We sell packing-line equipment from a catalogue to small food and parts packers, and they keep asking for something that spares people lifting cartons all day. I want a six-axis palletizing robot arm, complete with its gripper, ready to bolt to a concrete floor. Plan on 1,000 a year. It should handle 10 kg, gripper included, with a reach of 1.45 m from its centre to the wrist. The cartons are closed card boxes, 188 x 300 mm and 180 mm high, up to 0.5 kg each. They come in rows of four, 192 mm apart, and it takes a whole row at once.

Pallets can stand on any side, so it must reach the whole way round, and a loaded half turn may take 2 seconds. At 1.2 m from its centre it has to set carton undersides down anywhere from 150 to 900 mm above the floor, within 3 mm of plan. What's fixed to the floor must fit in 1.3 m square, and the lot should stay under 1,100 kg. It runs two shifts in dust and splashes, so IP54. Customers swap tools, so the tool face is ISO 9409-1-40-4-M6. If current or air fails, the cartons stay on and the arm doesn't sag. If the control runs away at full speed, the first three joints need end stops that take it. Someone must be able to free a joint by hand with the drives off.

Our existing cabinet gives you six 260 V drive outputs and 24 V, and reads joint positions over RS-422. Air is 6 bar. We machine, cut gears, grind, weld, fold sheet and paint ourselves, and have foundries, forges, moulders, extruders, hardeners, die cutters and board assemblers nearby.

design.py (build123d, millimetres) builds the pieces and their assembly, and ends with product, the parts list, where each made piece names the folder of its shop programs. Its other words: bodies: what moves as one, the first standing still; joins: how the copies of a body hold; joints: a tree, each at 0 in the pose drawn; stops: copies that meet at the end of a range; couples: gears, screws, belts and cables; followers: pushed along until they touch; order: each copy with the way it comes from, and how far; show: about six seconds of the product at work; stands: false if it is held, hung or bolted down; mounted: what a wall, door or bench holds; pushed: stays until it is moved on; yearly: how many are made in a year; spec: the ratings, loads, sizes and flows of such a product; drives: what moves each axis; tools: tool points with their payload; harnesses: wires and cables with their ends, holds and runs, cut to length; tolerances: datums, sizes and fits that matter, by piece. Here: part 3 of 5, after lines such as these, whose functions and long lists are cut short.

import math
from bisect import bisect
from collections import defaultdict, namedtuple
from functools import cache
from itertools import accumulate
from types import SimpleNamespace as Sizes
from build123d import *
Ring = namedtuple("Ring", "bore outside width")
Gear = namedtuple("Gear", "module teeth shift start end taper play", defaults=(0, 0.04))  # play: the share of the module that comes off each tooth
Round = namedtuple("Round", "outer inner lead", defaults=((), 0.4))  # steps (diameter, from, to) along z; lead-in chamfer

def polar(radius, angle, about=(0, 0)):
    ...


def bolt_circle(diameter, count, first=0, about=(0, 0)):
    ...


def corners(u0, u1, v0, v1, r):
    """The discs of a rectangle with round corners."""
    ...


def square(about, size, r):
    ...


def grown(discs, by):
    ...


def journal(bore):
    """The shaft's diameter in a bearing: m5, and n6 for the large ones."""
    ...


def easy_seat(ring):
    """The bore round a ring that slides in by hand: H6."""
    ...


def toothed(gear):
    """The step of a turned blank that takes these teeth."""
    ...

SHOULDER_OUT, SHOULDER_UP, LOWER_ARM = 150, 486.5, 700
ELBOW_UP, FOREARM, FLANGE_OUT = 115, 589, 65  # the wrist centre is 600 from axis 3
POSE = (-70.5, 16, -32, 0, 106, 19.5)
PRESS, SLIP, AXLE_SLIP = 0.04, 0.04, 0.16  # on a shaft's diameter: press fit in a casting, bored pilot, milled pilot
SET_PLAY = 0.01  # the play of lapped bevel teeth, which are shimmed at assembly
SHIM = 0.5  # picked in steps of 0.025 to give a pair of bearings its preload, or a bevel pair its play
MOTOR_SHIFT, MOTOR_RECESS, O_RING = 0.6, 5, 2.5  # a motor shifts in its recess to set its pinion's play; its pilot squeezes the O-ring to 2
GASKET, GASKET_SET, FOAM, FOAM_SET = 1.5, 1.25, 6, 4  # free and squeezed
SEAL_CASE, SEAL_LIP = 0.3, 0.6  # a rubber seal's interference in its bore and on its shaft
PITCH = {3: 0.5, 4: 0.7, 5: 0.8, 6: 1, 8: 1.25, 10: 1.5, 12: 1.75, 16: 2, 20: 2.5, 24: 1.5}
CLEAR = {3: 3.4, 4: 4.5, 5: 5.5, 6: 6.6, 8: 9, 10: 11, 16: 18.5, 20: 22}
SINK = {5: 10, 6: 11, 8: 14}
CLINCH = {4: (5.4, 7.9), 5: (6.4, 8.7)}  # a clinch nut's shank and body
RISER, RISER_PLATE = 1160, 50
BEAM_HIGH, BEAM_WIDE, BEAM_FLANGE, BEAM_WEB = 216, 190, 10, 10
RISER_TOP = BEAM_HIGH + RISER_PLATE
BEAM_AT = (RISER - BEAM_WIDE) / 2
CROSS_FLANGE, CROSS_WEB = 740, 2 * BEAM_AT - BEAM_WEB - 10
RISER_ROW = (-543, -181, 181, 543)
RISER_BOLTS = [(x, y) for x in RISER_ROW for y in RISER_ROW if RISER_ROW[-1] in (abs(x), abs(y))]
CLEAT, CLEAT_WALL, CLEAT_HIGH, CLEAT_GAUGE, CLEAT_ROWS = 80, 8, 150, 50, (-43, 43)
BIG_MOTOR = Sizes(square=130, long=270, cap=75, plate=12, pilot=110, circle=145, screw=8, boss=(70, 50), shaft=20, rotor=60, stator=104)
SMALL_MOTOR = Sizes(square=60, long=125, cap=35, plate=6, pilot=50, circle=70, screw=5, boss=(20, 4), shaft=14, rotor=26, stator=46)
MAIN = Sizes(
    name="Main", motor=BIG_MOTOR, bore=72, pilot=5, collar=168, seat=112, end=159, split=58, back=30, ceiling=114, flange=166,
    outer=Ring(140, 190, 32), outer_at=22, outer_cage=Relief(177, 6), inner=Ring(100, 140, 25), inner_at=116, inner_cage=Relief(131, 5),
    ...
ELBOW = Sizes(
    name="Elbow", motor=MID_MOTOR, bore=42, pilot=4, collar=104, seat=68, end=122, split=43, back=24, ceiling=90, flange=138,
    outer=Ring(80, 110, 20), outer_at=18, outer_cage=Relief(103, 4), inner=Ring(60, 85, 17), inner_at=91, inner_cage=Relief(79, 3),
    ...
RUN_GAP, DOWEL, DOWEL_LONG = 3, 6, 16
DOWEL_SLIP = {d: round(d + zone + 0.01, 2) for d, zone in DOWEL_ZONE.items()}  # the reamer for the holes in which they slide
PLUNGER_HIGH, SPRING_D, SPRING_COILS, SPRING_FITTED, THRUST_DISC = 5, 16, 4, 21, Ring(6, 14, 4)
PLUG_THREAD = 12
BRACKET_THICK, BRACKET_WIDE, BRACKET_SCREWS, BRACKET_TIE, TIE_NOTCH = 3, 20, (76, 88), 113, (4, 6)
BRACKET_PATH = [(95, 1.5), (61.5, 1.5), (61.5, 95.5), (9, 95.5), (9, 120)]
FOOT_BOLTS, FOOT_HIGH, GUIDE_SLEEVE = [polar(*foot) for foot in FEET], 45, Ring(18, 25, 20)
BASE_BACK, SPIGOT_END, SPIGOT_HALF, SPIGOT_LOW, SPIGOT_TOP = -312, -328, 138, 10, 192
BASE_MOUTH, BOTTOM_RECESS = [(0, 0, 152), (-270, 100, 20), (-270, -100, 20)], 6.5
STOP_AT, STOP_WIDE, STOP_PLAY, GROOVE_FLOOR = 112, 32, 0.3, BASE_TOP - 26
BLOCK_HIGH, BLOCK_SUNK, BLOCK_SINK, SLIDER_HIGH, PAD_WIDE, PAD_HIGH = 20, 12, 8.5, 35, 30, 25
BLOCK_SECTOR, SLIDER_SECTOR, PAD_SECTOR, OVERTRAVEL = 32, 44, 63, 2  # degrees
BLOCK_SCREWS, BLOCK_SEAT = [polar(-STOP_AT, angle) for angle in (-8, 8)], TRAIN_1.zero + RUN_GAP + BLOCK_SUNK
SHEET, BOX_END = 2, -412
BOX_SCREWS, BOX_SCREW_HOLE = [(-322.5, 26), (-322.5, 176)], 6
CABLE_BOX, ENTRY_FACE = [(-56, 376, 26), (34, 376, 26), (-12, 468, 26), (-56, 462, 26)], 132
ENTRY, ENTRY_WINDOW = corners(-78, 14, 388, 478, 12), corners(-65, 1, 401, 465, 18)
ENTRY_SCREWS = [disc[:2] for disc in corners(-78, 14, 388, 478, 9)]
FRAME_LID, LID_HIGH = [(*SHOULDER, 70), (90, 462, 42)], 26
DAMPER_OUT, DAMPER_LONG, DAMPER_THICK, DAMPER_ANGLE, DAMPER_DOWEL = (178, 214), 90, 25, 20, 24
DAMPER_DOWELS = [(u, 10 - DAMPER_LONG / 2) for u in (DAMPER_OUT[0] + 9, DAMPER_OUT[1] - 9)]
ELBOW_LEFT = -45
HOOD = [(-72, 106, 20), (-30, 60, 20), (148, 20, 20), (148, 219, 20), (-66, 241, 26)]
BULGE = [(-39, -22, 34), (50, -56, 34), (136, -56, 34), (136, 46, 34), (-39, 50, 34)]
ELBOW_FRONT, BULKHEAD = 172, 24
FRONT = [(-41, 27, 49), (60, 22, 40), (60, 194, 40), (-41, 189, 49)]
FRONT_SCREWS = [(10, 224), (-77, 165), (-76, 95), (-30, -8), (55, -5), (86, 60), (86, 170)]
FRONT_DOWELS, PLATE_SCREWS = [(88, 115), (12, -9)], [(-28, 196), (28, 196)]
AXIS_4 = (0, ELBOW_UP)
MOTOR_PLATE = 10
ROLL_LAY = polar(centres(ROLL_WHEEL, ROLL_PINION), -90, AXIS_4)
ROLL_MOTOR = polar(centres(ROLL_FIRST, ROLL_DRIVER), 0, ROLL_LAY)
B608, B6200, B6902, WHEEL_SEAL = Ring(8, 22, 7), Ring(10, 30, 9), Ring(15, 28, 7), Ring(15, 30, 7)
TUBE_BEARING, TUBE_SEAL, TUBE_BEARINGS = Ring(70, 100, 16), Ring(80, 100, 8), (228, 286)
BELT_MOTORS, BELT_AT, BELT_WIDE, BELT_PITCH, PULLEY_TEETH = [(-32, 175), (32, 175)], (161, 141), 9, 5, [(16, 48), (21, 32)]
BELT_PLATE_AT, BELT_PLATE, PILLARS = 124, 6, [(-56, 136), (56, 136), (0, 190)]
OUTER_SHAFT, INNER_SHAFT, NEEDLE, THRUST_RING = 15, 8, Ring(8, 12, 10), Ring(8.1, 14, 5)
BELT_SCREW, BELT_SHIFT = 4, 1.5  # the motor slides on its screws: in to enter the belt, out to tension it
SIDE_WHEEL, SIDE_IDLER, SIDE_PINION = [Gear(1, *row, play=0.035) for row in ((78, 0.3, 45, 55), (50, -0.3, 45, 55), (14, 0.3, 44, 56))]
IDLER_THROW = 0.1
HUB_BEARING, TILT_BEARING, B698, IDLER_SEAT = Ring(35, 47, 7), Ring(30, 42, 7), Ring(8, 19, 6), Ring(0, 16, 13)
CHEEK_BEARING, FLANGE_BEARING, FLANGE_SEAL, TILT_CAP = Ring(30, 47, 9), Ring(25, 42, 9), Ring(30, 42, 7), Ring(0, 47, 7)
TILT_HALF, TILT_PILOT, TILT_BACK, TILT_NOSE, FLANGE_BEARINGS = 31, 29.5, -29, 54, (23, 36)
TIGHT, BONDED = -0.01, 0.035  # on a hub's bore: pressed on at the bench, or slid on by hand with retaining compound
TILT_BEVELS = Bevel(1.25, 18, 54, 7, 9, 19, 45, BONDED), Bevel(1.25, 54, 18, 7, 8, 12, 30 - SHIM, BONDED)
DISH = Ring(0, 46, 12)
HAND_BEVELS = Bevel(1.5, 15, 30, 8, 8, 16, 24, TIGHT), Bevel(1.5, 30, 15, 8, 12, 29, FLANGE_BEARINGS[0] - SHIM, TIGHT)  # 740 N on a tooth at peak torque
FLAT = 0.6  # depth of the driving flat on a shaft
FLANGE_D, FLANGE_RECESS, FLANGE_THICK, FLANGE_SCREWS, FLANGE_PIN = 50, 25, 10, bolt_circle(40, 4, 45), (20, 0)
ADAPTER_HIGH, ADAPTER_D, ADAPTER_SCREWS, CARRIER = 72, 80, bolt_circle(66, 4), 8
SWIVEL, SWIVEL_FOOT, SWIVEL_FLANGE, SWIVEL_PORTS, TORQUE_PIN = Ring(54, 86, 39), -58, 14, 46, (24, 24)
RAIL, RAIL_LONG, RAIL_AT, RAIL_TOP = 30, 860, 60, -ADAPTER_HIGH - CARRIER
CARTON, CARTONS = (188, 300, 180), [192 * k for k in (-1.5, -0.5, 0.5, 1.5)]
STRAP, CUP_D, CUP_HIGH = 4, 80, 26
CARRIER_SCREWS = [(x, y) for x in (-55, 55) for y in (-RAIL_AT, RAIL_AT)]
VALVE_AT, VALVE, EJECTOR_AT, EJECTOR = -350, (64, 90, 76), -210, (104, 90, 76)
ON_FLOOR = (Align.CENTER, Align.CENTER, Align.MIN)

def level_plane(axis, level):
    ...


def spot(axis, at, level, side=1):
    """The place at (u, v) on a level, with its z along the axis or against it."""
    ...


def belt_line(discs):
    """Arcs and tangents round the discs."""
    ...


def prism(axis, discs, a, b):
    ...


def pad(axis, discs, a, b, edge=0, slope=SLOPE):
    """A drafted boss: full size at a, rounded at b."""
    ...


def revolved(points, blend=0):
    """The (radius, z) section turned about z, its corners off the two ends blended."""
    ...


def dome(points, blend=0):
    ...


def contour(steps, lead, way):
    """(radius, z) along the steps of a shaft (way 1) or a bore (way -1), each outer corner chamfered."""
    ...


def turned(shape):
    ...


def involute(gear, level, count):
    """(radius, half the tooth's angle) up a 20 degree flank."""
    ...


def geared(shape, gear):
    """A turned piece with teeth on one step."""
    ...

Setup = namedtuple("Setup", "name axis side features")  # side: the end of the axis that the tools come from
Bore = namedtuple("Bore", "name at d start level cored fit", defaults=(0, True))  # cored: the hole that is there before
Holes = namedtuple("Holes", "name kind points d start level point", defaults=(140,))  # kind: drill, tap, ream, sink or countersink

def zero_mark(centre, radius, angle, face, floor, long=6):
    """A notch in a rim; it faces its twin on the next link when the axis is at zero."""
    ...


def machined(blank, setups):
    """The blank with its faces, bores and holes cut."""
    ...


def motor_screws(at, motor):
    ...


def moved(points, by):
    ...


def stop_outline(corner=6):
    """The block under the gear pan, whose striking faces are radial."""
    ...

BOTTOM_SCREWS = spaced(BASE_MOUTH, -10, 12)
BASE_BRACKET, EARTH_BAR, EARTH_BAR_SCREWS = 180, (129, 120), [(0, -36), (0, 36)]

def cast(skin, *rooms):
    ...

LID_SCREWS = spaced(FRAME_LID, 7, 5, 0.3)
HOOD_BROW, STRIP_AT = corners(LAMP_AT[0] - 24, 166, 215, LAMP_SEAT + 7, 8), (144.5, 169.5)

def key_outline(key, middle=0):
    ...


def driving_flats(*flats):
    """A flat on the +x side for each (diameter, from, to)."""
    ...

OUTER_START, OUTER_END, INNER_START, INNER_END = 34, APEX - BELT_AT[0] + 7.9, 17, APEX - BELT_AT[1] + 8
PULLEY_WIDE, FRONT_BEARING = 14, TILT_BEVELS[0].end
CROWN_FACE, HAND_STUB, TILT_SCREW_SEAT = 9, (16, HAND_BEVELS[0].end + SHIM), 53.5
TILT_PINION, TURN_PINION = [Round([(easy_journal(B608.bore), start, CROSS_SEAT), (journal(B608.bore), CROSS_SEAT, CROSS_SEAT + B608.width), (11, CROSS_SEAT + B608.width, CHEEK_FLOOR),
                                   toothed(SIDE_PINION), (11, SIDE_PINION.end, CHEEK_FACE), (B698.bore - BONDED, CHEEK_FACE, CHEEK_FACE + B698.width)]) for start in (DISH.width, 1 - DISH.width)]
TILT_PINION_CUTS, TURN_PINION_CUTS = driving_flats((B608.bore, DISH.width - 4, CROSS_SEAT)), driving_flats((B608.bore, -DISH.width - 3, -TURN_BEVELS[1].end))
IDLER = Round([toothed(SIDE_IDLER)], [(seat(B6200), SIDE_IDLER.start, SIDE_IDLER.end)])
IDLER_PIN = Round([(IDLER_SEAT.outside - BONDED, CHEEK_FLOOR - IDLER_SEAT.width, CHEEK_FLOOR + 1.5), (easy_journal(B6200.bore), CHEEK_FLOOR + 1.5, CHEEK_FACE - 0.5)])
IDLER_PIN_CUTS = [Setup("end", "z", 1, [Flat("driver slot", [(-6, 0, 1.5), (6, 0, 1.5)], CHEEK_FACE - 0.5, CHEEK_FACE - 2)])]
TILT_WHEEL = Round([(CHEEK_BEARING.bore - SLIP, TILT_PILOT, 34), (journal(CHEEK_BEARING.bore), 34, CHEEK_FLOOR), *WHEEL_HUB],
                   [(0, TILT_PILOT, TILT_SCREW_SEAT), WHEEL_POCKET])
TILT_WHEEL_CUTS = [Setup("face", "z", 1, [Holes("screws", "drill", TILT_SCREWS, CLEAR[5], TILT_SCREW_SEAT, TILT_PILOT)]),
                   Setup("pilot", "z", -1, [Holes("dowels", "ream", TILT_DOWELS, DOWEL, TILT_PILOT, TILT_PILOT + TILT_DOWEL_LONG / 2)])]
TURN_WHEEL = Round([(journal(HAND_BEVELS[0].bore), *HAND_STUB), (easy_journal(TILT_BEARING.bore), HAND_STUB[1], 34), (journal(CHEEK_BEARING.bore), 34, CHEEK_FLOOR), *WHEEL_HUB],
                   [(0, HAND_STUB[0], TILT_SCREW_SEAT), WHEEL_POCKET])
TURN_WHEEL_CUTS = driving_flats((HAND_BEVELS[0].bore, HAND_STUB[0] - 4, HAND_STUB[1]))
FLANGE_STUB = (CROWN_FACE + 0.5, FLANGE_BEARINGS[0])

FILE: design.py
FLANGE_SHOULDER, FLANGE_BACK = FLANGE_BEARINGS[1] + FLANGE_BEARING.width + SHIM, FLANGE_OUT - FLANGE_THICK
TOOL_FLANGE = Round([(journal(HAND_BEVELS[1].bore), *FLANGE_STUB), (journal(FLANGE_BEARING.bore), FLANGE_STUB[1], FLANGE_SHOULDER),
                     (FLANGE_SEAL.bore, FLANGE_SHOULDER, FLANGE_BACK), (FLANGE_D, FLANGE_BACK, FLANGE_OUT)],
                    [(0, FLANGE_STUB[0], FLANGE_OUT - 6), (FLANGE_RECESS, FLANGE_OUT - 6, FLANGE_OUT)])
TOOL_FLANGE_CUTS = [Setup("face", "z", 1, [Holes("tool screws", "tap", FLANGE_SCREWS, 6, FLANGE_OUT, FLANGE_BACK),
                                           Holes("pin hole", "ream", [FLANGE_PIN], DOWEL, FLANGE_OUT, FLANGE_BACK),
                                           zero_mark((0, 0), FLANGE_D / 2, 180, FLANGE_OUT, FLANGE_BACK - 0.5, -1)]),
                    Setup("back", "z", -1, [Holes("gear screw", "tap", [(0, 0)], 5, FLANGE_STUB[0], FLANGE_STUB[0] + 12)]),
                    *driving_flats((HAND_BEVELS[1].bore, FLANGE_STUB[0] - 4, FLANGE_STUB[1]))]
ADAPTER = Round([(ADAPTER_D, -ADAPTER_HIGH, SWIVEL_FOOT), (SWIVEL.bore + PRESS, SWIVEL_FOOT, 0), (FLANGE_RECESS - SLIP, 0, 4)], [(20, -ADAPTER_HIGH, 4)])
ADAPTER_SEAT = -32
ADAPTER_CUTS = [Setup("underside", "z", -1, [Holes("counterbores", "sink", FLANGE_SCREWS, SINK[6], -ADAPTER_HIGH, ADAPTER_SEAT),
                                             Holes("carrier screws", "tap", ADAPTER_SCREWS, 6, -ADAPTER_HIGH, 14 - ADAPTER_HIGH)]),
                Setup("top", "z", 1, [Holes("flange screws", "drill", FLANGE_SCREWS, CLEAR[6], 0, ADAPTER_SEAT),
                                      Holes("pin hole", "ream", [(-FLANGE_PIN[0], 0)], DOWEL, 0, -DOWEL_LONG / 2)])]


def make_tilt_pinion():
    return machined(geared(TILT_PINION, SIDE_PINION), TILT_PINION_CUTS)


def make_turn_pinion():
    return machined(geared(TURN_PINION, SIDE_PINION), TURN_PINION_CUTS)


def make_idler():
    return geared(IDLER, SIDE_IDLER)


def make_idler_pin():
    with BuildPart() as pin:
        for step, throw in zip(IDLER_PIN.outer, (IDLER_THROW, 0)):
            with Locations((0, throw)):
                add(dome([p for p in contour(IDLER_PIN.outer, IDLER_PIN.lead, 1) if abs(2 * p[0] - step[0]) < 1]))
    return machined(pin.part, IDLER_PIN_CUTS)


def make_tilt_wheel():
    return machined(geared(TILT_WHEEL, SIDE_WHEEL), TILT_WHEEL_CUTS)


def make_turn_wheel():
    return machined(geared(TURN_WHEEL, SIDE_WHEEL), TURN_WHEEL_CUTS)


def make_tool_flange():
    return machined(turned(TOOL_FLANGE), TOOL_FLANGE_CUTS)


def make_adapter():
    return machined(turned(ADAPTER), ADAPTER_CUTS)


# ================================================================ Plates and sections
def plate(edge, thick, *holes):
    """A flat piece on z = 0, with each (points, diameter) cut through it."""
    with BuildPart() as piece:
        with BuildSketch():
            add(Face(belt_line(edge) if len(edge[0]) == 3 else Wire.make_polygon(edge)))
            for points, d in holes:
                with Locations(*points):
                    Circle(d / 2, mode=Mode.SUBTRACT)
        extrude(amount=thick)
    return piece.part


def oblong(long, wide):
    return [(-long / 2, -wide / 2), (long / 2, -wide / 2), (long / 2, wide / 2), (-long / 2, wide / 2)]


WEB_HIGH, SPARE_BOLT = BEAM_HIGH - 2 * BEAM_FLANGE, (480, -155)
ROBOT_BOLTS = [(-x, -y) for x, y in FOOT_BOLTS]
RISER_PLATE_CUTS = [Setup("top", "z", 1, [
    Holes("beam bolts", "drill", RISER_BOLTS, CLEAR[20], RISER_PLATE, 0),
    Holes("guide sleeves", "ream", ROBOT_BOLTS[1:], GUIDE_SLEEVE.outside, RISER_PLATE, RISER_PLATE - GUIDE_SLEEVE.width / 2, 118),
    Holes("robot bolts", "tap", ROBOT_BOLTS, 16, RISER_PLATE, 0),
    Holes("spare bolt", "tap", [SPARE_BOLT], 16, RISER_PLATE, 0)])]
CLEAT_CUTS = [Setup("leg", axis, -1, [Holes("bolts", "drill", [(CLEAT_GAUGE, z) for z in CLEAT_ROWS], CLEAR[16], 0, CLEAT_WALL)]) for axis in "xy"]


def riser_plate_blank():
    return plate(square((0, 0), RISER, 4), RISER_PLATE)


def make_riser_plate():
    return machined(riser_plate_blank(), RISER_PLATE_CUTS)


def make_side_flange():
    return plate(oblong(BEAM_WIDE, RISER), BEAM_FLANGE, ([(RISER_ROW[-1] - BEAM_AT, y) for y in RISER_ROW], CLEAR[20]))


def make_cross_flange():
    return plate(oblong(BEAM_WIDE, CROSS_FLANGE), BEAM_FLANGE, ([(RISER_ROW[-1] - BEAM_AT, y) for y in RISER_ROW[1:3]], CLEAR[20]))


def make_side_web():
    return plate(oblong(RISER, WEB_HIGH), BEAM_WEB, ([(s * (BEAM_AT + BEAM_WEB / 2 + CLEAT_GAUGE), z) for s in (1, -1) for z in CLEAT_ROWS], CLEAR[16]))


def make_cross_web():
    end = [(CROSS_FLANGE / 2, -WEB_HIGH / 2), (CROSS_FLANGE / 2, 16 - WEB_HIGH / 2), (CROSS_WEB / 2, 16 - WEB_HIGH / 2)]
    end += [(x, -y) for x, y in end[::-1]]
    return plate(end + [(-x, -y) for x, y in end], BEAM_WEB, ([(0, 36)], 64),
                 ([(s * (BEAM_AT - BEAM_WEB / 2 - CLEAT_GAUGE), z) for s in (1, -1) for z in CLEAT_ROWS], CLEAR[16]))


def make_cleat():
    with BuildPart() as cleat:
        with BuildSketch():
            Rectangle(CLEAT, CLEAT_WALL, align=Align.MIN)
            Rectangle(CLEAT_WALL, CLEAT, align=Align.MIN)
        extrude(amount=CLEAT_HIGH / 2, both=True)
    return machined(cleat.part, CLEAT_CUTS)


STOP_BLOCK_CUTS = [Setup("underside", "z", -1, [Holes("counterbores", "sink", BLOCK_SCREWS, SINK[8], 0, BLOCK_SINK), Holes("screws", "drill", BLOCK_SCREWS, CLEAR[8], BLOCK_SINK, BLOCK_HIGH)])]
SLIDER_FIXTURE = [polar(STOP_AT, angle) for angle in (-12, 12)]
STOP_SLIDER_CUTS = [Setup("top", "z", 1, [Holes("grease pockets", "drill", SLIDER_FIXTURE, CLEAR[6], SLIDER_HIGH, 0)])]


def make_stop_block():
    return machined(plate(stop_outline(), BLOCK_HIGH), STOP_BLOCK_CUTS)


def groove_sector(wide, start, end, high):
    """A bar that lies along the stop's groove between two angles."""
    with BuildPart() as bar:
        with BuildSketch(Plane.XZ.rotated((0, 0, start))):
            with Locations((STOP_AT, high / 2)):
                Rectangle(wide, high)
        revolve(axis=Axis.Z, revolution_arc=end - start)
    return bar.part


def make_stop_slider():
    with BuildPart() as slider:
        add(groove_sector(STOP_WIDE, -SLIDER_SECTOR / 2, SLIDER_SECTOR / 2, SLIDER_HIGH))
        fillet(slider.edges().filter_by(Axis.Z), 3)
    return machined(slider.part, STOP_SLIDER_CUTS)


def make_stop_pad():
    """Only its round head is bonded, in the groove's end; the rest is free to shorten and swell."""
    with BuildPart() as buffer:
        add(groove_sector(PAD_WIDE, -PAD_SECTOR / 2, PAD_SECTOR / 2, PAD_HIGH))
        add(prism("z", [(*polar(STOP_AT, PAD_SECTOR / 2), STOP_WIDE / 2 + STOP_PLAY - 0.1)], 0, PAD_HIGH))
        fillet([edge for edge in buffer.edges().filter_by(Axis.Z) if edge.is_interior], 12)
    return buffer.part


DAMPER_CUTS = [Setup("seat", "z", -1, [Holes("dowels", "drill", DAMPER_DOWELS, DOWEL, 0, DAMPER_THICK)])]


def make_shoulder_damper():
    """It is bonded to the lug and pinned beside it; the rest is free to shorten and swell."""
    inner, outer = DAMPER_OUT
    return machined(plate(moved(oblong(outer - inner, DAMPER_LONG), ((inner + outer) / 2, 0)), DAMPER_THICK), DAMPER_CUTS)


def make_tie_bracket():
    """Its foot lies on z = 0; its notched tab takes the harness on z, the axis of the joint."""
    with BuildPart() as bracket:
        with BuildSketch(Plane.XZ):
            with BuildLine():
                FilletPolyline(*BRACKET_PATH, radius=1.5 * BRACKET_THICK)
            trace(line_width=BRACKET_THICK)
        extrude(amount=BRACKET_WIDE / 2, both=True)
        with Locations(*[(x, 0) for x in BRACKET_SCREWS]):
            Hole(CLEAR[5] / 2)
        with Locations(*[(BRACKET_PATH[-1][0], side * BRACKET_WIDE / 2, BRACKET_TIE) for side in (1, -1)]):
            Box(2 * BRACKET_THICK, 2 * TIE_NOTCH[0], TIE_NOTCH[1], mode=Mode.SUBTRACT)
    return bracket.part


def make_bottom_plate():
    return plate(grown(BASE_MOUTH, 19), SHEET, (BOTTOM_SCREWS, CLEAR[5]))


def gasket(outside, inside, thick, screws=()):
    """A flat frame: what the outlines of outside cover and those of inside don't."""
    with BuildPart() as frame:
        with BuildSketch():
            for outlines, mode in ((outside, Mode.ADD), ([*inside, *[[(*at, CLEAR[5] / 2)] for at in screws]], Mode.SUBTRACT)):
                for discs in outlines:
                    add(Face(belt_line(discs)), mode=mode)
        extrude(amount=thick)
    return frame.part


def make_bottom_gasket():
    return gasket([grown(BASE_MOUTH, 18)], [grown(BASE_MOUTH, 2)], GASKET, BOTTOM_SCREWS)


def make_frame_gasket():
    return gasket([grown(FRAME_LID, -0.5)], [grown(FRAME_LID, -13.5)], GASKET, LID_SCREWS)


def make_box_gasket():
    spigot = corners(-SPIGOT_HALF, SPIGOT_HALF, SPIGOT_LOW, SPIGOT_TOP, 0.3)
    return gasket([grown(spigot, 6.5)], [grown(spigot, 0.2)], FOAM)


def make_hood_gasket():
    bulkhead = corners(STRIP_AT[0], 200, FRONT[0][1] - FRONT[0][2] - FOAM, 260, 1)
    return gasket([HOOD, BULGE, HOOD_BROW], [grown(HOOD, -FOAM - 0.5), grown(BULGE, -FOAM - 0.5), bulkhead], FOAM)


# The connector box lies on its back wall: x is the base's y, y its height over the spigot's middle.
BOX_MIDDLE, BOX_BEND, BOX_DEEP = (SPIGOT_LOW + SPIGOT_TOP) / 2, 2, BASE_BACK - BOX_END - FOAM_SET - 0.2
BOX_PLAY = 0.5  # all round the spigot
BOX_HALF = (SPIGOT_HALF + BOX_PLAY + SHEET, (SPIGOT_TOP - SPIGOT_LOW) / 2 + BOX_PLAY + SHEET)
POWER_AT, SIGNAL_AT, SERVICE_AT, BOARD_AT, BOX_EARTH = (80, -10), (5, 55), (85, 58), (-62, -20), (110, -65)
# Heavy-duty bulkhead housing of size 32A: holes 92 x 42, cut-out 74 x 48
POWER_SCREWS = moved([(x, y) for x in (-46, 46) for y in (-21, 21)], POWER_AT)
SIGNAL_SCREWS, SERVICE_SCREWS = bolt_circle(40, 4, 45, SIGNAL_AT), moved([(-36, 0), (36, 0)], SERVICE_AT)
SOCKET_SCREWS = POWER_SCREWS + SIGNAL_SCREWS + SERVICE_SCREWS
BOARD, BOARD_THICK, STANDOFF = (120, 100), 1.6, 8
BOARD_HOLES = [(x, y) for x in (-54, 54) for y in (-44, 44)]
CELL_AT, CELL_PEGS = (-47, -27), [(-6, 2.75), (6, 49.25)]  # Keystone 2460 holder
POWER_CUTOUT = corners(POWER_AT[0] - 37, POWER_AT[0] + 37, POWER_AT[1] - 24, POWER_AT[1] + 24, 2)
BOX_HOLES = [([SIGNAL_AT], 22), (moved([(-16, 0), (16, 0)], SERVICE_AT), 18)]
RELEASE_AT, RELEASE_SCREWS, RELEASE_BODY = (-40, 48), [(-58, 0), (58, 0)], corners(-47, 47, -13, 13, 3)  # the brake release unit, on the top wall
RELEASE_CUTOUT = [(u + RELEASE_AT[0], v + RELEASE_AT[1], r + 1) for u, v, r in RELEASE_BODY]
RELEASE_SIGN, RELEASE_SIGN_AT = corners(-50, 50, -30, 30, 3), (80, 48)  # beside the buttons
BOX_CUTS = [Setup("back wall", "z", -1, [Holes("clinch nuts", "drill", SOCKET_SCREWS, CLINCH[4][0], 0, SHEET), Holes("earth stud", "drill", [BOX_EARTH], 5, 0, SHEET),
                                         Holes("standoffs", "drill", moved(BOARD_HOLES, BOARD_AT), 4.2, 0, SHEET)]),
            Setup("top wall", "y", 1, [Holes("clinch nuts", "drill", moved(RELEASE_SCREWS, RELEASE_AT), CLINCH[4][0], BOX_HALF[1], BOX_HALF[1] - SHEET)])]


def make_box_side():
    """It closes one end of the channel, and is welded to it along the whole seam and dressed flush."""
    edge = [corners(-BOX_HALF[1], BOX_HALF[1], 0, BOX_DEEP, r) for r in (BOX_BEND + SHEET, 0.5)]
    return plate(edge[0][:2] + edge[1][2:], SHEET, ([(z - BOX_MIDDLE, x - BOX_END) for x, z in BOX_SCREWS], BOX_SCREW_HOLE))


def make_connector_box():
    with BuildPart() as box:
        with BuildSketch(Plane.YZ) as channel:
            Rectangle(2 * BOX_HALF[1], BOX_DEEP, align=(Align.CENTER, Align.MIN))
            fillet(channel.vertices().group_by(Axis.Y)[0], BOX_BEND + SHEET)
            with Locations((0, SHEET + BOX_DEEP)):
                RectangleRounded(2 * (BOX_HALF[1] - SHEET), 2 * BOX_DEEP, BOX_BEND, mode=Mode.SUBTRACT)
        extrude(amount=BOX_HALF[0] - SHEET, both=True)
        add(prism("z", POWER_CUTOUT, 0, SHEET), mode=Mode.SUBTRACT)
        add(prism("y", RELEASE_CUTOUT, BOX_HALF[1] - SHEET, BOX_HALF[1]), mode=Mode.SUBTRACT)
        for points, d in BOX_HOLES:
            with Locations(*points):
                Cylinder(d / 2, SHEET, align=ON_FLOOR, mode=Mode.SUBTRACT)
    return machined(box.part, BOX_CUTS)


def make_measurement_board():
    return plate(oblong(*BOARD), BOARD_THICK, (BOARD_HOLES, 3.2), (moved(CELL_PEGS, CELL_AT), 2.6))


SHAFT_SEAL = Ring(OUTER_SHAFT, 26, 7)
MOTOR_PLATE_CUTS = [Setup("gear side", "z", 1, [
    Holes("inner ring relief", "sink", [ROLL_LAY], 18, MOTOR_PLATE, MOTOR_PLATE - B608.width - 1),
    Bore("pinion bearing seat", ROLL_LAY, easy_seat(B608), MOTOR_PLATE, MOTOR_PLATE - B608.width, 18),
    Bore("pinion passage", ROLL_MOTOR, SMALL_MOTOR.boss[0] + 4, MOTOR_PLATE, MOTOR_RECESS - 0.5, 0, False),
    Holes("shaft passage", "sink", [AXIS_4], 18, MOTOR_PLATE, -0.5),
    Bore("seal seat", AXIS_4, SHAFT_SEAL.outside, MOTOR_PLATE, MOTOR_PLATE - SHAFT_SEAL.width, 18)]),
    Setup("motor side", "z", -1, [Bore("motor recess", ROLL_MOTOR, SMALL_MOTOR.pilot + MOTOR_SHIFT, 0, MOTOR_RECESS)])]
MOTOR_PLATE_JIG = [Setup("gear side", "z", 1, [
    Holes("plate screws", "drill", PLATE_SCREWS, CLEAR[5], MOTOR_PLATE, 0),
    Holes("motor screws and pillars", "tap", motor_screws(ROLL_MOTOR, SMALL_MOTOR) + PILLARS, 5, MOTOR_PLATE, 0),
    Holes("dowels", "ream", FRONT_DOWELS, DOWEL_SLIP[DOWEL], MOTOR_PLATE, 0)])]
BELT_PLATE_EDGE = corners(-64, 64, 128, 206, 7)
BELT_PLATE_CUTS = [Setup("motor side", "z", -1, [
    *[Bore("motor passage", at, SMALL_MOTOR.pilot + BELT_SHIFT, 0, BELT_PLATE + 0.5) for at in BELT_MOTORS],
    Holes("motor screws", "tap", [p for at in BELT_MOTORS for p in motor_screws(at, SMALL_MOTOR)], BELT_SCREW, 0, BELT_PLATE),
    Holes("pillar screws", "drill", PILLARS, CLEAR[5], 0, BELT_PLATE),
    Holes("countersinks", "countersink", PILLARS, 11.4, 0, 5.7)])]


def motor_plate_blank():
    return plate(FRONT, MOTOR_PLATE, (FRONT_SCREWS, CLEAR[8]))


def make_motor_plate():
    return machined(motor_plate_blank(), MOTOR_PLATE_CUTS + MOTOR_PLATE_JIG)


def make_belt_plate():
    return machined(plate(BELT_PLATE_EDGE, BELT_PLATE), BELT_PLATE_CUTS)


DECK_ENDS = (VALVE_AT - 50, EJECTOR_AT + 70)
DECK_SCREWS = [(x, y) for x in (DECK_ENDS[0] + 12, DECK_ENDS[1] - 12) for y in (-RAIL_AT, RAIL_AT)]
UNIT_SCREWS = [(x, y) for x in (VALVE_AT, EJECTOR_AT) for y in (-36, 36)]
STRAP_SCREWS = [(0, -RAIL_AT), (0, RAIL_AT)]
VALVE_DECK_CUTS = [Setup("top", "z", 1, [Holes("clinch nuts", "drill", UNIT_SCREWS, CLINCH[5][0], STRAP, 0)])]


def make_carrier_plate():
    return plate(corners(-70, 70, -75, 75, 8), CARRIER, (ADAPTER_SCREWS + CARRIER_SCREWS, CLEAR[6]), ([(0, 0)], 30))


def make_cup_strap():
    return plate(corners(-30, 30, -75, 75, 6), STRAP, (STRAP_SCREWS, CLEAR[6]), ([(0, 0)], 12.5))


def valve_deck_blank():
    return plate(corners(*DECK_ENDS, -75, 75, 6), STRAP, (DECK_SCREWS, CLEAR[6]), ([(CARTONS[0], 0)], 36))


def make_valve_deck():
    return machined(valve_deck_blank(), VALVE_DECK_CUTS)


def rail_outline():
    """30 x 30 profile with four slots of size 8."""
    h = RAIL / 2
    half = [(h, 4.1), (h - 2.2, 4.1), (h - 2.2, 8.2), (h - 5, 8.2), (h - 9, 4.2)][::-1] + [(h, h - 1.5)]
    side = [(x, -y) for x, y in half[::-1]] + half
    return [(round(p.X, 3), round(p.Y, 3)) for k in range(4) for p in (Vector(*q).rotate(Axis.Z, 90 * k) for q in side)]


def make_rail():
    return plate(rail_outline(), RAIL_LONG)


# ================================================================ Bought parts
SOCKET_HEAD = {3: (5.5, 2.5), 4: (7, 3), 5: (8.5, 4), 6: (10, 5), 8: (13, 6), 10: (16, 8), 16: (24, 14)}  # across, key
HEXAGON = {5: (8, 3.5, 4.7), 12: (18, 7.5, 10.8), 16: (24, 10, 14.8), 20: (30, 12.5, 18)}  # across flats, head, nut


def hexagon(flats, a, b):
    with BuildPart() as bar:
        with BuildSketch(Plane.XY.offset(a)):
            RegularPolygon(flats / 2, 6, major_radius=False)
        extrude(amount=b - a)
    return bar.part


def stack(*steps, bore=0, extra=(), less=()):
    """Cylinders (diameter, from, to) in a row, with other solids added and taken away."""
    with BuildPart() as piece:
        add(turned(Round(steps, [(bore, steps[0][1], steps[-1][2])] if bore else (), 0.4)))
        for solid in extra:
            add(solid)
        for solid in less:
            add(solid, mode=Mode.SUBTRACT)
    return piece.part


def make_screw(d, long):
    return stack((d, -long, 0), (SOCKET_HEAD[d][0], 0, d), less=[hexagon(SOCKET_HEAD[d][1], 0.45 * d, d)])


def make_button_screw(d, long):
    return cast(dome([(d / 2, -long), (d / 2, 0), (0.95 * d, 0), (0.95 * d, 0.08 * d), (0.86 * d, 0.22 * d), (0.38 * d, 0.55 * d)]), hexagon(0.6 * d, 0.2 * d, d))


def make_sunk_screw(d, long):
    return cast(dome([(d / 2, -long), (d / 2, -0.62 * d), (1.12 * d, 0)]), hexagon(0.6 * d, -0.4 * d, 1))


def make_bolt(d, long):
    return stack((d, -long, 1), extra=[hexagon(HEXAGON[d][0], 0, HEXAGON[d][1])])


def make_nut(d):
    return cast(hexagon(HEXAGON[d][0], 0, HEXAGON[d][2]), prism("z", [(0, 0, d / 2)], -1, d))


def make_anchor():
    return stack((20, -BEAM_FLANGE, 0), (40, 0, 4), (20, 4, 48), extra=[hexagon(30, 4, 22)])


def make_ring(size):
    return turned(Round([(size.outside, 0, size.width)], [(size.bore, 0, size.width)], min(0.5, size.width / 10)))


def make_dowel(d, long):
    return stack((d, 0, long))


def make_shim(bore, outside):
    return turned(Round([(outside, 0, SHIM)], [(bore + 0.1, 0, SHIM)], 0))


def make_thrust_ring():
    return turned(Round([(THRUST_RING.outside, 0, THRUST_RING.width)], [(THRUST_RING.bore, 0, THRUST_RING.width)], 0.15))


def make_thrust_disc():
    return make_ring(THRUST_DISC._replace(outside=THRUST_DISC.outside + PRESS))


def make_guide_sleeve():
    return make_ring(GUIDE_SLEEVE._replace(outside=GUIDE_SLEEVE.outside - SLIP))


def make_o_ring(bore):
    with BuildPart() as ring:
        Torus((bore + O_RING) / 2, O_RING / 2)
    return ring.part


def make_sponge_strip():
    with BuildPart() as strip:
        add(prism("x", grown(FRONT, FOAM), *STRIP_AT))
        add(prism("x", FRONT, *STRIP_AT), mode=Mode.SUBTRACT)
        split(bisect_by=level_plane("y", ELBOW_LEFT), keep=Keep.BOTTOM)
    return strip.part


def make_clinch_nut(d):
    return turned(Round([(CLINCH[d][0], -0.9, 0), (CLINCH[d][1], 0, 2)], [(d, -0.9, 2)], 0))


def make_earth_stud():
    return stack((5, 0, 10))


EARTH_WAYS, EARTH_PITCH, EARTH_WIDE, EARTH_HIGH = 8, 7, 10, 8


def make_earth_bar():
    """The wires enter along x, each under a screw of its own."""
    with BuildPart() as bar:
        add(plate(oblong(EARTH_WIDE, 84), EARTH_HIGH, (EARTH_BAR_SCREWS, CLEAR[5])))
        with GridLocations(0, EARTH_PITCH, 1, EARTH_WAYS):
            add(stack((4, EARTH_HIGH - 1, EARTH_HIGH + 2), (6, EARTH_HIGH + 2, EARTH_HIGH + 4.5), less=[hexagon(2.5, EARTH_HIGH + 2.5, EARTH_HIGH + 5)]))
            add(prism("x", [(0, 3.5, 2.1)], -EARTH_WIDE, EARTH_WIDE), mode=Mode.SUBTRACT)
    return bar.part


def make_key(key):
    return prism("z", key_outline(key), 0, key.high)


def make_oil_plug():
    return stack((PLUG_THREAD, -8, 0), (17, 0, 3), less=[hexagon(6, -3, 3)])


def make_breather():
    return stack((PLUG_THREAD, -8, 1), (13, 1, 18), (20, 18, 28), extra=[hexagon(17, 0, 7)], less=[prism("z", [(0, 0, 3)], -8, 22), prism("x", [(0, 20, 1)], -10, 10)])


def make_standoff():
    return turned(Round([(4.2, 0, STANDOFF)], [(3, 0, STANDOFF)], 0))


PILLAR_LONG, POST_LONG = ELBOW_FRONT - BELT_PLATE_AT - BELT_PLATE, 75


def make_pillar():
    return stack((5, -8, 1), extra=[hexagon(10, 0, PILLAR_LONG)], less=[prism("z", [(0, 0, 2.5)], PILLAR_LONG - 12, PILLAR_LONG)])


def make_tie_post():
    return stack((6, -7, 0), (10, 0, POST_LONG), extra=[hexagon(10.2, 0, 8)])


RING_EDGE = 0.3

BEARINGS = {  # size, kind, grams
    "32928": (MAIN.outer, "taper roller bearing", 2500), "32920": (MAIN.inner, "taper roller bearing", 1150),
    "32916": (ELBOW.outer, "taper roller bearing", 550), "32912": (ELBOW.inner, "taper roller bearing", 290),
    "NU2204": (MAIN.foot, "cylindrical roller bearing", 140), "NU2203": (MAIN.head, "cylindrical roller bearing", 90),
    "NU203": (ELBOW.foot, "cylindrical roller bearing", 70),
    "71914": (TUBE_BEARING, "angular contact ball bearing", 340), "61906": (CHEEK_BEARING, "sealed ball bearing", 50),
    "61807": (HUB_BEARING, "ball bearing", 30), "61806": (TILT_BEARING, "sealed ball bearing", 26), "698": (B698, "ball bearing", 7),
    "71905": (FLANGE_BEARING, "angular contact ball bearing", 43), "HK0810": (NEEDLE, "sealed drawn-cup needle roller bearing", 4),
    "608": (B608, "ball bearing", 12), "6200": (B6200, "ball bearing", 32), "6902": (B6902, "sealed ball bearing", 17)}
C3 = ("ball bearing", "sealed ball bearing", "cylindrical roller bearing")  # these have the larger clearance, of which their tight seats take a part


def race(name):
    """(radius, z) along the path between the rings; balls run in a groove."""
    (bore, outside, width), kind, _ = BEARINGS[name]
    path = ([(0.55, 0.02), (0.82, 0.78)] if "taper" in kind else [(0.32, 0.04), (0.32, 0.96)] if "roller" in kind else
            [(0.32, 0.04), (0.32, 0.3), (0.22, 0.42), (0.22, 0.58), (0.32, 0.7), (0.32, 0.96)])
    return [((bore + f * (outside - bore)) / 2, h * width) for f, h in path]


def seat_face(r, low, high, side):
    """A ring's face on its seat, from top to bottom, both edges broken."""
    return [(r + side * RING_EDGE, high), (r, high - RING_EDGE), (r, low + RING_EDGE), (r + side * RING_EDGE, low)]


def make_inner_ring(name):
    # With the rollers of a taper bearing; HK0810 has only its needles, which run on the shaft
    ((bore, _, width), kind, _), path = BEARINGS[name], race(name)
    low = [] if "taper" in kind else [(path[0][0], 0)]
    return revolved([*low, *path, (path[-1][0], width), *seat_face(bore / 2, (low + path)[0][1], width, 1)])


def make_outer_ring(name):
    ((bore, outside, width), kind, _), path = BEARINGS[name], [(r + 0.05, z) for r, z in race(name)]
    if "taper" in kind:
        return revolved([*path, *seat_face(outside / 2, 0, path[-1][1], -1), (path[0][0], 0)])
    lip = (bore + 0.74 * (outside - bore)) / 2
    return revolved([(lip, 0), (lip, path[0][1]), *path, (lip, path[-1][1]), (lip, width), *seat_face(outside / 2, 0, width, -1)])


def make_lip_seal(size):
    r, big, w = (size.bore - SEAL_LIP) / 2, (size.outside + SEAL_CASE) / 2, size.width
    return revolved([(r + 0.9, 0), (big, 0), (big, w), (big - 1.2, w), (big - 1.2, 2), (r + 2, 2), (r + 2, w - 1), (r, w - 1), (r, w - 3)])


def make_end_cap(size):
    return turned(Round([(size.outside + SEAL_CASE, 0, size.width)], [(size.outside - 2.5, 0, size.width - 2), (0, size.width - 2, size.width)]))


def make_damper(bush):
    return make_ring(bush._replace(bore=bush.bore - SEAL_CASE))


def octagon(flats, diagonal, r):
    a, b = flats / 2 - r, (diagonal / 2 - r) * math.sqrt(2) - (flats / 2 - r)
    return [(x, y, r) for x, y in ((a, -b), (a, b), (b, a), (-b, a), (-a, b), (-a, -b), (-b, -a), (b, -a))]


def motor_sockets(m):
    """Mouths of the power and the resolver socket, and the way that they face."""
    if m is SMALL_MOTOR:
        return [(0, y, m.long + 4) for y in (-11, 11)], (0, 0, 1)
    return [(x, m.square / 2 + (12 if m is BIG_MOTOR else 4), m.long - m.cap / 2) for x in (-11, 13)], (0, 1, 0)


def make_motor_case(m):
    seam, diagonal = m.long - m.cap, m.circle - SOCKET_HEAD[m.screw][0] - 2
    mouths, out = motor_sockets(m)
    with BuildPart() as case:
        add(prism("z", octagon(m.square, m.circle + 2.4 * m.screw, 3), 0, m.plate))
        add(prism("z", octagon(m.square - 2, diagonal, 3), m.plate, seam - 1))
        if m is BIG_MOTOR:
            with Locations(*[(*p, m.plate) for p in bolt_circle(diagonal + 66, 4, 45)]):
                Cylinder(40, seam - m.plate, align=ON_FLOOR, mode=Mode.SUBTRACT)  # flutes
        add(prism("z", [(0, 0, m.stator / 2 + 4)], seam - 1, seam))
        add(pad("z", octagon(m.square - 1, diagonal, m.square / 8), seam, m.long, m.square / 20, 0.01))
        add(stack((m.boss[0], -m.boss[1], -3), (m.pilot - SLIP, -3, 1)))
        if m is BIG_MOTOR:
            add(pad("y", [(0, mouths[0][2], 26)], m.square / 2 - 6, mouths[0][1] - 4, 3))
            add(pad("z", octagon(m.square - 20, diagonal - 18, 8), m.long, m.long + 4, 2))  # the terminal room's lid
            with Locations(*[(*p, m.long + 4) for p in bolt_circle(diagonal - 34, 4, 45)]):
                add(make_button_screw(5, 2))
        for mouth, d in zip(mouths, (19, 14)):
            with Locations(Plane(mouth, z_dir=out)):
                Cylinder(d / 2, 8, align=(Align.CENTER, Align.CENTER, Align.MAX))
        with Locations(*motor_screws((0, 0), m)):
            Cylinder(CLEAR[m.screw] / 2, m.plate, align=ON_FLOOR, mode=Mode.SUBTRACT)
        add(turned(Round([(m.shaft + 0.1, -m.boss[1], m.plate + 4), (m.stator, m.plate + 4, seam - 10), (m.shaft + 0.1, seam - 10, seam), (m.stator, seam, m.long - 5)], lead=0)), mode=Mode.SUBTRACT)
    return case.part


def make_motor_stator(m):
    a, b = m.plate + 6, m.long - m.cap - 12
    return stack((m.stator - 6, a, a + 10), (m.stator, a + 10, b - 10), (m.stator - 6, b - 10, b), bore=m.rotor + 1.5)


def make_motor_brake(m):
    return stack((m.stator, m.long - m.cap, m.long - m.cap / 2), bore=m.shaft + 0.2)


def make_motor_resolver(m):
    return stack((m.stator * 0.6, m.long - m.cap / 2, m.long - m.cap / 5), bore=m.shaft + 0.6)


def make_motor_rotor(m, gear=None, flange=0):
    """The rotor with its shaft, and its pinion if gear is given; flange: the level of the motor's face in the gear's frame."""
    core = [(m.rotor, m.plate + 16, m.long - m.cap - 22), (m.shaft, m.long - m.cap - 22, m.long - m.cap / 5)]
    if not gear:
        out = BELT_AT[0] + PULLEY_WIDE / 2 - BELT_PLATE_AT
        return machined(stack((m.shaft, -out, m.plate + 16), *core), driving_flats((m.shaft, -out - 4, -8)))
    start, end = sorted(-abs(level - flange) for level in (gear.start, gear.end))
    pinion = gear._replace(start=start, end=end)
    return geared(Round([toothed(pinion), (m.shaft, end, m.plate + 16), *core]), pinion)


def d_bore(d, a, b, over):
    """A bore that fits its shaft and the flat on it."""
    return cast(prism("z", [(0, 0, (d + over) / 2)], a, b), prism("z", corners((d + max(over, 0)) / 2 - FLAT, d + 4, -d, d, 1), a, b))


def make_bevel(g):
    angle = math.atan2(g.teeth, g.mate)
    sin, cos, cone = math.sin(angle), math.cos(angle), g.module * math.hypot(g.teeth, g.mate) / 2
    spur = Gear(g.module, g.teeth / cos, 0.3 * ((g.teeth < g.mate) - (g.teeth > g.mate)), 0, 0, play=SET_PLAY)
    pitch, toe = spur.module * spur.teeth / 2, 1 - g.face / cone
    flank = [polar(r, half) for r, half in involute(spur, 0, 5)]

    def heel(r):
        """(radius, z) of a point on the back cone."""
        return cone * sin + (r - pitch) * cos, cone * cos - (r - pitch) * sin

    edge = [(flank[0][0] - 0.4, flank[0][1]), *flank]
    tooth = [Vector(heel(r)[0], side * t, heel(r)[1]) for side in (1, -1) for r, t in edge[::side]]
    root, back = heel(flank[0][0]), heel(flank[0][0] - 2.5 * sin ** 2 - 0.6)
    face = CROWN_FACE if g is HAND_BEVELS[1] else root[1] * toe
    hub = [(g.hub / 2, back[1]), (g.hub / 2, g.end)] if back[0] > g.hub / 2 else [(back[0], back[1] + 1.5), (g.hub / 2, back[1] + 1.5), (g.hub / 2, g.end)]
    rim = [(root[0] * face / root[1], face), root, back]
    with BuildPart() as gear:
        add(dome(rim + hub if g.end > 0 else [(g.hub / 2, g.end), (g.hub / 2, face), *rim]))
        with PolarLocations(0, g.teeth, 180 / g.teeth):
            add(Solid.make_loft([Wire.make_polygon([p * f for p in tooth]) for f in (toe + 0.003, 0.997)], ruled=True))
        if g is TILT_BEVELS[0]:
            add([prism("z", [(0, 0, g.bore / 2)], 0, OUTER_START), d_bore(OUTER_SHAFT, OUTER_START, g.end, g.fit)], mode=Mode.SUBTRACT)
        else:
            add(d_bore(g.bore, -20, 50, g.fit), mode=Mode.SUBTRACT)
        if g is TILT_BEVELS[1]:
            Cylinder(DISH.outside / 2, DISH.width, align=ON_FLOOR, mode=Mode.SUBTRACT)
        add(dome([(g.bore / 2 - 0.1, g.end - 0.5), (g.bore / 2 + 0.4, g.end), (g.bore / 2 - 0.1, g.end + 0.5)]), mode=Mode.SUBTRACT)
    return gear.part


def pulley_radius(count):
    return count * BELT_PITCH / math.tau - 0.57


def make_pulley(count, bore):
    """One flange only: behind the belt on a motor's pulley, ahead of it on a shaft's."""
    r, half = pulley_radius(count), PULLEY_WIDE / 2
    with BuildPart() as pulley:
        Cylinder(r, PULLEY_WIDE)
        with PolarLocations(r - 0.6, count):
            Cylinder(1.5, PULLEY_WIDE, mode=Mode.SUBTRACT)
        with Locations((0, 0, half - 0.75 if bore == SMALL_MOTOR.shaft else 0.75 - half)):
            Cylinder(r + 2.5, 1.5)
        add(d_bore(bore, -half, half, BONDED), mode=Mode.SUBTRACT)
    return pulley.part


def make_belt(small, large):
    wheels = [(0, 0, pulley_radius(large)), (math.dist(AXIS_4, BELT_MOTORS[0]), 0, pulley_radius(small))]
    return cast(prism("z", grown(wheels, 1.7), -BELT_WIDE / 2, BELT_WIDE / 2), prism("z", wheels, -BELT_WIDE, BELT_WIDE))


def socket(flange, screws, at, *bodies):
    """A flange of 4 on z = 0, holed for the screws round at, with the bodies on it."""
    with BuildPart() as piece:
        add(plate(flange, 4, (moved(screws, (-at[0], -at[1])), CLEAR[4])))
        for body in bodies:
            add(body)
    return piece.part


def make_power_socket():
    return socket(corners(-51, 51, -28, 28, 4), POWER_SCREWS, POWER_AT, prism("z", corners(-36, 36, -23, 23, 2), -14, 0), prism("z", corners(-38, 38, -25, 25, 4), 4, 22))


def make_power_plug():
    with BuildPart() as hood:
        add(pad("z", corners(-41, 41, -28, 28, 7), 12, 84, 4))
        add([hexagon(32, 84, 96), stack((28, 96, 108))])
        add(prism("z", corners(-42.5, 42.5, -29.5, 29.5, 8), 12, 18))
        for side in (1, -1):  # the locking levers
            add(prism("x", [(-18, 16, 4), (18, 16, 4), (14, 36, 5), (-14, 36, 5)], side * 39, side * 45))
            add(prism("y", [(side * 45, 38, 4)], -16, 16))
        add(prism("z", corners(-38, 38, -25, 25, 4), 12, 22), mode=Mode.SUBTRACT)
    return hood.part


def make_signal_socket():
    return socket(square((0, 0), 38, 4), SIGNAL_SCREWS, SIGNAL_AT, stack((21, -10, 0), (23, 0, 18)))


def make_service_socket():
    return socket(corners(-42, 42, -14, 14, 4), SERVICE_SCREWS, SERVICE_AT, *[Pos(x, 0) * stack((16, -14, 20)) for x in (-16, 16)])


def make_brake_release():
    """Six sealed buttons, sunk in a guard."""
    guard = cast(pad("z", grown(RELEASE_BODY, 5), 4, 16, 1.5), prism("z", grown(RELEASE_BODY, 1), 4, 16))
    return socket(corners(-64, 64, -21, 21, 6), RELEASE_SCREWS, (0, 0), prism("z", RELEASE_BODY, -14, 0), guard, *[pad("z", [(15 * (k - 2.5), 0, 5.5)], 4, 11, 2) for k in range(6)])


ENTRY_THICK = 12
ENTRY_HOLES = {"power 1": ((-42, 455), 9), "signal 1": ((-54, 440), 7), "power 2": ((-20, 453), 9), "signal 2": ((-10, 437), 7)}
ENTRY_AIR, ENTRY_USER = (-44, 418), (-20, 416)


def make_cable_entry():
    with BuildPart() as entry:
        add(pad("y", ENTRY, ENTRY_FACE, ENTRY_FACE + ENTRY_THICK, 2))
        for at, r in ((ENTRY_AIR, 11), (ENTRY_USER, 7)):
            add(prism("y", [(*at, r)], ENTRY_FACE - 6, ENTRY_FACE + ENTRY_THICK + 4))
        for at, d in [*ENTRY_HOLES.values(), *[(p, CLEAR[5]) for p in ENTRY_SCREWS]]:
            add(prism("y", [(*at, d / 2)], ENTRY_FACE - 8, ENTRY_FACE + 20), mode=Mode.SUBTRACT)
    return entry.part


CLAMP_HIGH, TALL_CLAMP, BIG_BUNDLE, SMALL_BUNDLE = 28, 52, 25, 18


def make_hose_clamp(bundle, high=CLAMP_HIGH):
    """On an M8 stud; the lines run along x."""
    return stack((8, -8, 0), (18, 0, high), extra=[prism("x", square((0, high), bundle + 12, 8), -12, 12)], less=[prism("x", [(0, high, bundle / 2)], -13, 13)])


JUNCTION_PORTS = [(-13, 24), (13, 24)]  # air, signals


def make_junction():
    return stack((8, -8, 0), (20, 0, 8), extra=[prism("y", corners(-28, 28, 7, 41, 5), -26, 26), *[prism("y", [(*at, 9)], -32, 32) for at in JUNCTION_PORTS]])


STAY_KNUCKLES, STAY_EYE = [(0, 0, 22), (8, -35, 56), (12, -50, 114), (12, -165, 95), (12, -190, 56)], (12, -208, 20)


def make_hose_stay():
    with BuildPart() as stay:
        add(stack((8, -8, 0), (20, 0, 16)))
        for a, b, r in zip(STAY_KNUCKLES, [*STAY_KNUCKLES[1:], STAY_EYE], (15, 19, 22, 22, 20)):
            with Locations(Plane(a, z_dir=Vector(b) - Vector(a))):
                add(dome([(r - 7, -r), (r, 7 - r), (r, r - 7), (r - 7, r)], 5))
                Cylinder(9, math.dist(a, b), align=ON_FLOOR)
                add(turned(Round([(2 * r + 2, -0.5, 0.5)], [(2 * r - 3, -0.5, 0.5)], 0)), mode=Mode.SUBTRACT)  # the seam of its two halves
                with Locations(*[spot(axis, (0, side * r / 3), side * (r - 1), side) for axis in "xy" for side in (1, -1)]):
                    add(make_screw(4, 2))
        add(prism("x", [(*STAY_EYE[1:], SMALL_BUNDLE + 5)], 8, 16))
        add(prism("x", [(*STAY_EYE[1:], SMALL_BUNDLE)], -12, 36), mode=Mode.SUBTRACT)
    return stay.part


def make_lamp():
    return stack((16, -14, 0), (32, 0, 66))


def make_lamp_lens():
    return pad("z", [(0, 0, 16)], 66, 88, 9)


def swivel_drum(side, a, b):
    """The swivel's outside between two levels, with a flat for its ports."""
    return [stack((SWIVEL.outside, a, b)), prism("z", corners(-17, 17, *sorted((0, side * SWIVEL_PORTS)), 2), a, b)]


def make_swivel_rotor():
    return stack((SWIVEL.bore + 5, 1, SWIVEL.width), extra=swivel_drum(-1, 0, SWIVEL_FLANGE), less=[prism("z", [(0, 0, SWIVEL.bore / 2)], 0, SWIVEL.width)])


def make_swivel_ring():
    drum = swivel_drum(1, SWIVEL_FLANGE + 0.1, SWIVEL.width)
    return cast(drum[0] + drum[1], prism("z", [(0, 0, SWIVEL.bore / 2 + 2.55)], 0, SWIVEL.width), prism("z", [(*TORQUE_PIN, DOWEL / 2)], SWIVEL.width - 14, SWIVEL.width))


def make_slot_nut():
    with BuildPart() as nut:
        with BuildSketch(Plane.YZ):
            Polygon((-3.9, -0.4), (-3.9, -2.2), (-7.5, -2.2), (-7.5, -4.8), (-5, -7.2), (5, -7.2), (7.5, -4.8), (7.5, -2.2), (3.9, -2.2), (3.9, -0.4), align=None)
        extrude(amount=9, both=True)
        Cylinder(3, 20, mode=Mode.SUBTRACT)
    return nut.part


def make_rail_cap():
    with BuildPart() as cap:
        add(prism("z", square((0, 0), RAIL, 2), 0, 4))
        with PolarLocations(RAIL / 2 - 5.6, 4):
            Box(6.8 + 2 * PRESS, 10, 8, align=(Align.CENTER, Align.CENTER, Align.MAX))
    return cap.part


CUP_STEM = 24


def make_suction_cup():
    r, h = CUP_D / 2, CUP_HIGH
    return revolved([(2.5, CUP_STEM), (2.5, -8), (r - 14, -10), (r - 8, -14), (r - 15, -19), (r - 3, -h), (r, -h), (r - 10, -19), (r - 3, -14),
                     (r - 13, -6), (14, -4), (14, 0), (6, 0), (6, CUP_STEM)])


def pneumatic_block(size, slices, seams):
    """A manifold on a foot plate, with its valves or ejectors side by side; seams: the levels at which their cases part."""
    long, wide, high = size
    with BuildPart() as block:
        add(plate(corners(-long / 2, long / 2, -wide / 2, wide / 2, 3), 8, ([(0, -36), (0, 36)], CLEAR[5])))
        add(prism("z", corners(-long / 2, long / 2, -29, 29, 2), 8, 38))
        with GridLocations(long / slices, 0, slices, 1):
            add(pad("z", corners(0.6 - long / slices / 2, long / slices / 2 - 0.6, -27, 27, 3), 38, high, 1.5, 0.005))
        for level in seams:
            edge = corners(-long / 2, long / 2, -27, 27, 4)
            add(cast(*[prism("z", grown(edge, by), level, level + 1.5) for by in (2, -2)]), mode=Mode.SUBTRACT)
    return block.part


def make_valve_block():
    return pneumatic_block(VALVE, 4, (48, 62))


def make_ejector_block():
    return pneumatic_block(EJECTOR, 4, (64,))


def make_carton():
    with BuildPart() as carton:
        Box(*CARTON, align=(Align.CENTER, Align.CENTER, Align.MAX))
        fillet(carton.edges(), 3)
    return carton.part


BASE = Pos(0, 0, RISER_TOP) * Rot(0, 0, 180)
FRAME = BASE * Rot(0, 0, POSE[0])
LOWER = FRAME * Pos(SHOULDER_OUT, 0, SHOULDER_UP) * Rot(0, POSE[1], 0)
UPPER = LOWER * Pos(0, 0, LOWER_ARM) * Rot(0, POSE[2], 0)
WRIST = UPPER * Pos(FOREARM, 0, ELBOW_UP) * Rot(POSE[3], 0, 0)
TILT = WRIST * Rot(0, POSE[4], 0)
HAND = TILT * Rot(POSE[5], 0, 0)
GRIPPER = HAND * spot("x", (0, 0), FLANGE_OUT, -1) * Rot(0, 0, 180)


def point(link, *p):
    return [round(v, 4) for v in (link * Pos(*p)).position]


def way(link, *d):
    return [round(v, 7) for v in ((link * Pos(*d)).position - link.position).normalized()]


# ================================================================ The parts list
IRON, CAST_ALLOY, ALLOY, MILD, GEAR_STEEL, SHAFT_STEEL = "ductile iron", "aluminium A356", "aluminium 6061-T6", "mild steel S235", "case-hardening steel 16MnCr5", "alloy steel 42CrMo4"
WHITE, GREEN, BLACK = "#ecebe6 paint", "#5d6650 paint", "blackened steel"
MADE = {
    (MILD, "#5a4a38 paint"): ["Riser plate"],
    (MILD, GREEN): ["Side flange", "Side web", "Cross flange", "Cross web", "Cleat"],
    (IRON, WHITE): ["Base", "Frame", "Lower arm", "Tilt body"],
    (CAST_ALLOY, WHITE): ["Gear pan", "Shoulder cover", "Frame cover", "Elbow housing", "Elbow gear cover", "Elbow hood", "Nose", "Wrist housing", "Wrist cover"],
    (GEAR_STEEL, "steel"): ["Main final wheel", "Main pinion shaft", "Main first wheel", "Elbow final wheel", "Elbow pinion shaft", "Elbow first wheel",
                            "Roll wheel", "Roll pinion shaft", "Roll first wheel", "Tilt pinion", "Turn pinion", "Idler", "Tilt wheel", "Turn wheel"],
    (SHAFT_STEEL, "steel"): ["Main axle", "Elbow axle", "Outer shaft", "Idler pin", "Tool flange", "Stop block", "Stop slider"],
    ("hardened shaft steel", "steel"): ["Inner shaft"],
    ("structural steel S355", WHITE): ["Forearm tube"],
    ("free-cutting steel 11SMnPb30", "steel"): ["Spring cap"],
    ("phosphor bronze", "bronze"): ["Plunger"],
    ("spring steel", "steel"): ["Spring", "Elbow spring"],
    ("acetal (POM)", "black plastic"): ["Cable tube", "Elbow cable tube"],
    ("steel DC01", "black paint"): ["Connector box", "Box side"],
    ("galvanised steel DX51D", "zinc steel"): ["Bottom plate", "Tie bracket"],
    ("rubber NBR", "black rubber"): ["Bottom gasket", "Frame gasket"],
    ("TPU", "#b9b5a4 rubber"): ["Stop pad", "Shoulder damper"],
    ("foam", "#d9d6cc rubber"): ["Box gasket", "Hood gasket"],
    ("FR4", "green"): ["Measurement board"],
    (ALLOY, WHITE): ["Motor plate"],
    (ALLOY, "aluminium"): ["Belt plate", "Shaft carrier", "Adapter", "Carrier plate", "Cup strap"],
    (ALLOY, "black paint"): ["Valve deck"],
    ("aluminium 6063-T6", "aluminium"): ["Rail"]}
PIECES = {name: {"folder": name.lower().replace(" ", "_"), "material": material, "finish": finish} for (material, finish), names in MADE.items() for name in names}
PLACES, BODIES, WHERE = defaultdict(list), defaultdict(list, base=[]), {}
JOINS, JOINTS, COUPLES, DRIVES = [], [], [], {}


def thread(d, a, b, male=True, place=Location()):
    return {"male": male, "d": d, "pitch": PITCH[d], "from": point(place, 0, 0, a), "to": point(place, 0, 0, b)}


def bought(piece, what, finish=None, grams=None, **more):
    PIECES[piece] = {key: value for key, value in {"bought": what, "finish": finish, "grams": grams, **more}.items() if value}
    return piece


def fit(piece, body, place, into=None, join="press"):
    """Sets a copy at its place, and gives its name."""
    PLACES[piece].append(place)
    name = f"{piece}-{len(PLACES[piece])}"
    BODIES[body].append(name)
    WHERE[name] = place
    if into:
        JOINS.append([name, into, join])
    return name


def put(what, place=None, side=1, travel=60):
    """A step of the order; the copies come along the z of place."""
    step = {"put": [what] if isinstance(what, str) else list(what)}
    return {**step, "from": way(place, 0, 0, side), "travel": travel} if place else step


def put_round(step, link, *aside):
    """The step split into one for each copy, which comes from its side of the link before it goes in."""
    inward = [c * step["travel"] for c in step["from"]]
    return [{"put": [copy], "path": [inward, [c * math.hypot(*d) for c in way(link, *d)]]} for copy, d in zip(step["put"], aside)]


def group(name, *steps):
    return {"group": name, "steps": list(steps)}


def screws(d, long, body, link, axis, points, level, side=1, kind="Screw", travel=None):
    """Screws into axles and gears are of class 12.9, the others 8.8; on or into cast aluminium they get 4, 8 and 18 N m at M5, M6 and M8: under 170 MPa beneath the head.
    All take threadlocker, which also seals the threads that run through a wall."""
    standard = {"Screw": "ISO4762", "Button screw": "ISO7380", "Sunk screw": "ISO10642", "Bolt": "ISO4017"}[kind]
    piece = bought(f"{kind} M{d}x{long}", f"{standard} M{d}x{long}", BLACK if d > 10 else "zinc steel")
    return put([fit(piece, body, link * spot(axis, p, level, side)) for p in points], link * spot(axis, (0, 0), 0), side, travel or long + 30)


def dowels(body, link, axis, points, level, into, side=1, long=DOWEL_LONG, d=DOWEL):
    piece = bought(f"Dowel {d}x{long}", f"ISO2338 {d}x{long}")
    return put([fit(piece, body, link * spot(axis, p, level - long / 2), into) for p in points], link * spot(axis, (0, 0), 0), side, 30)
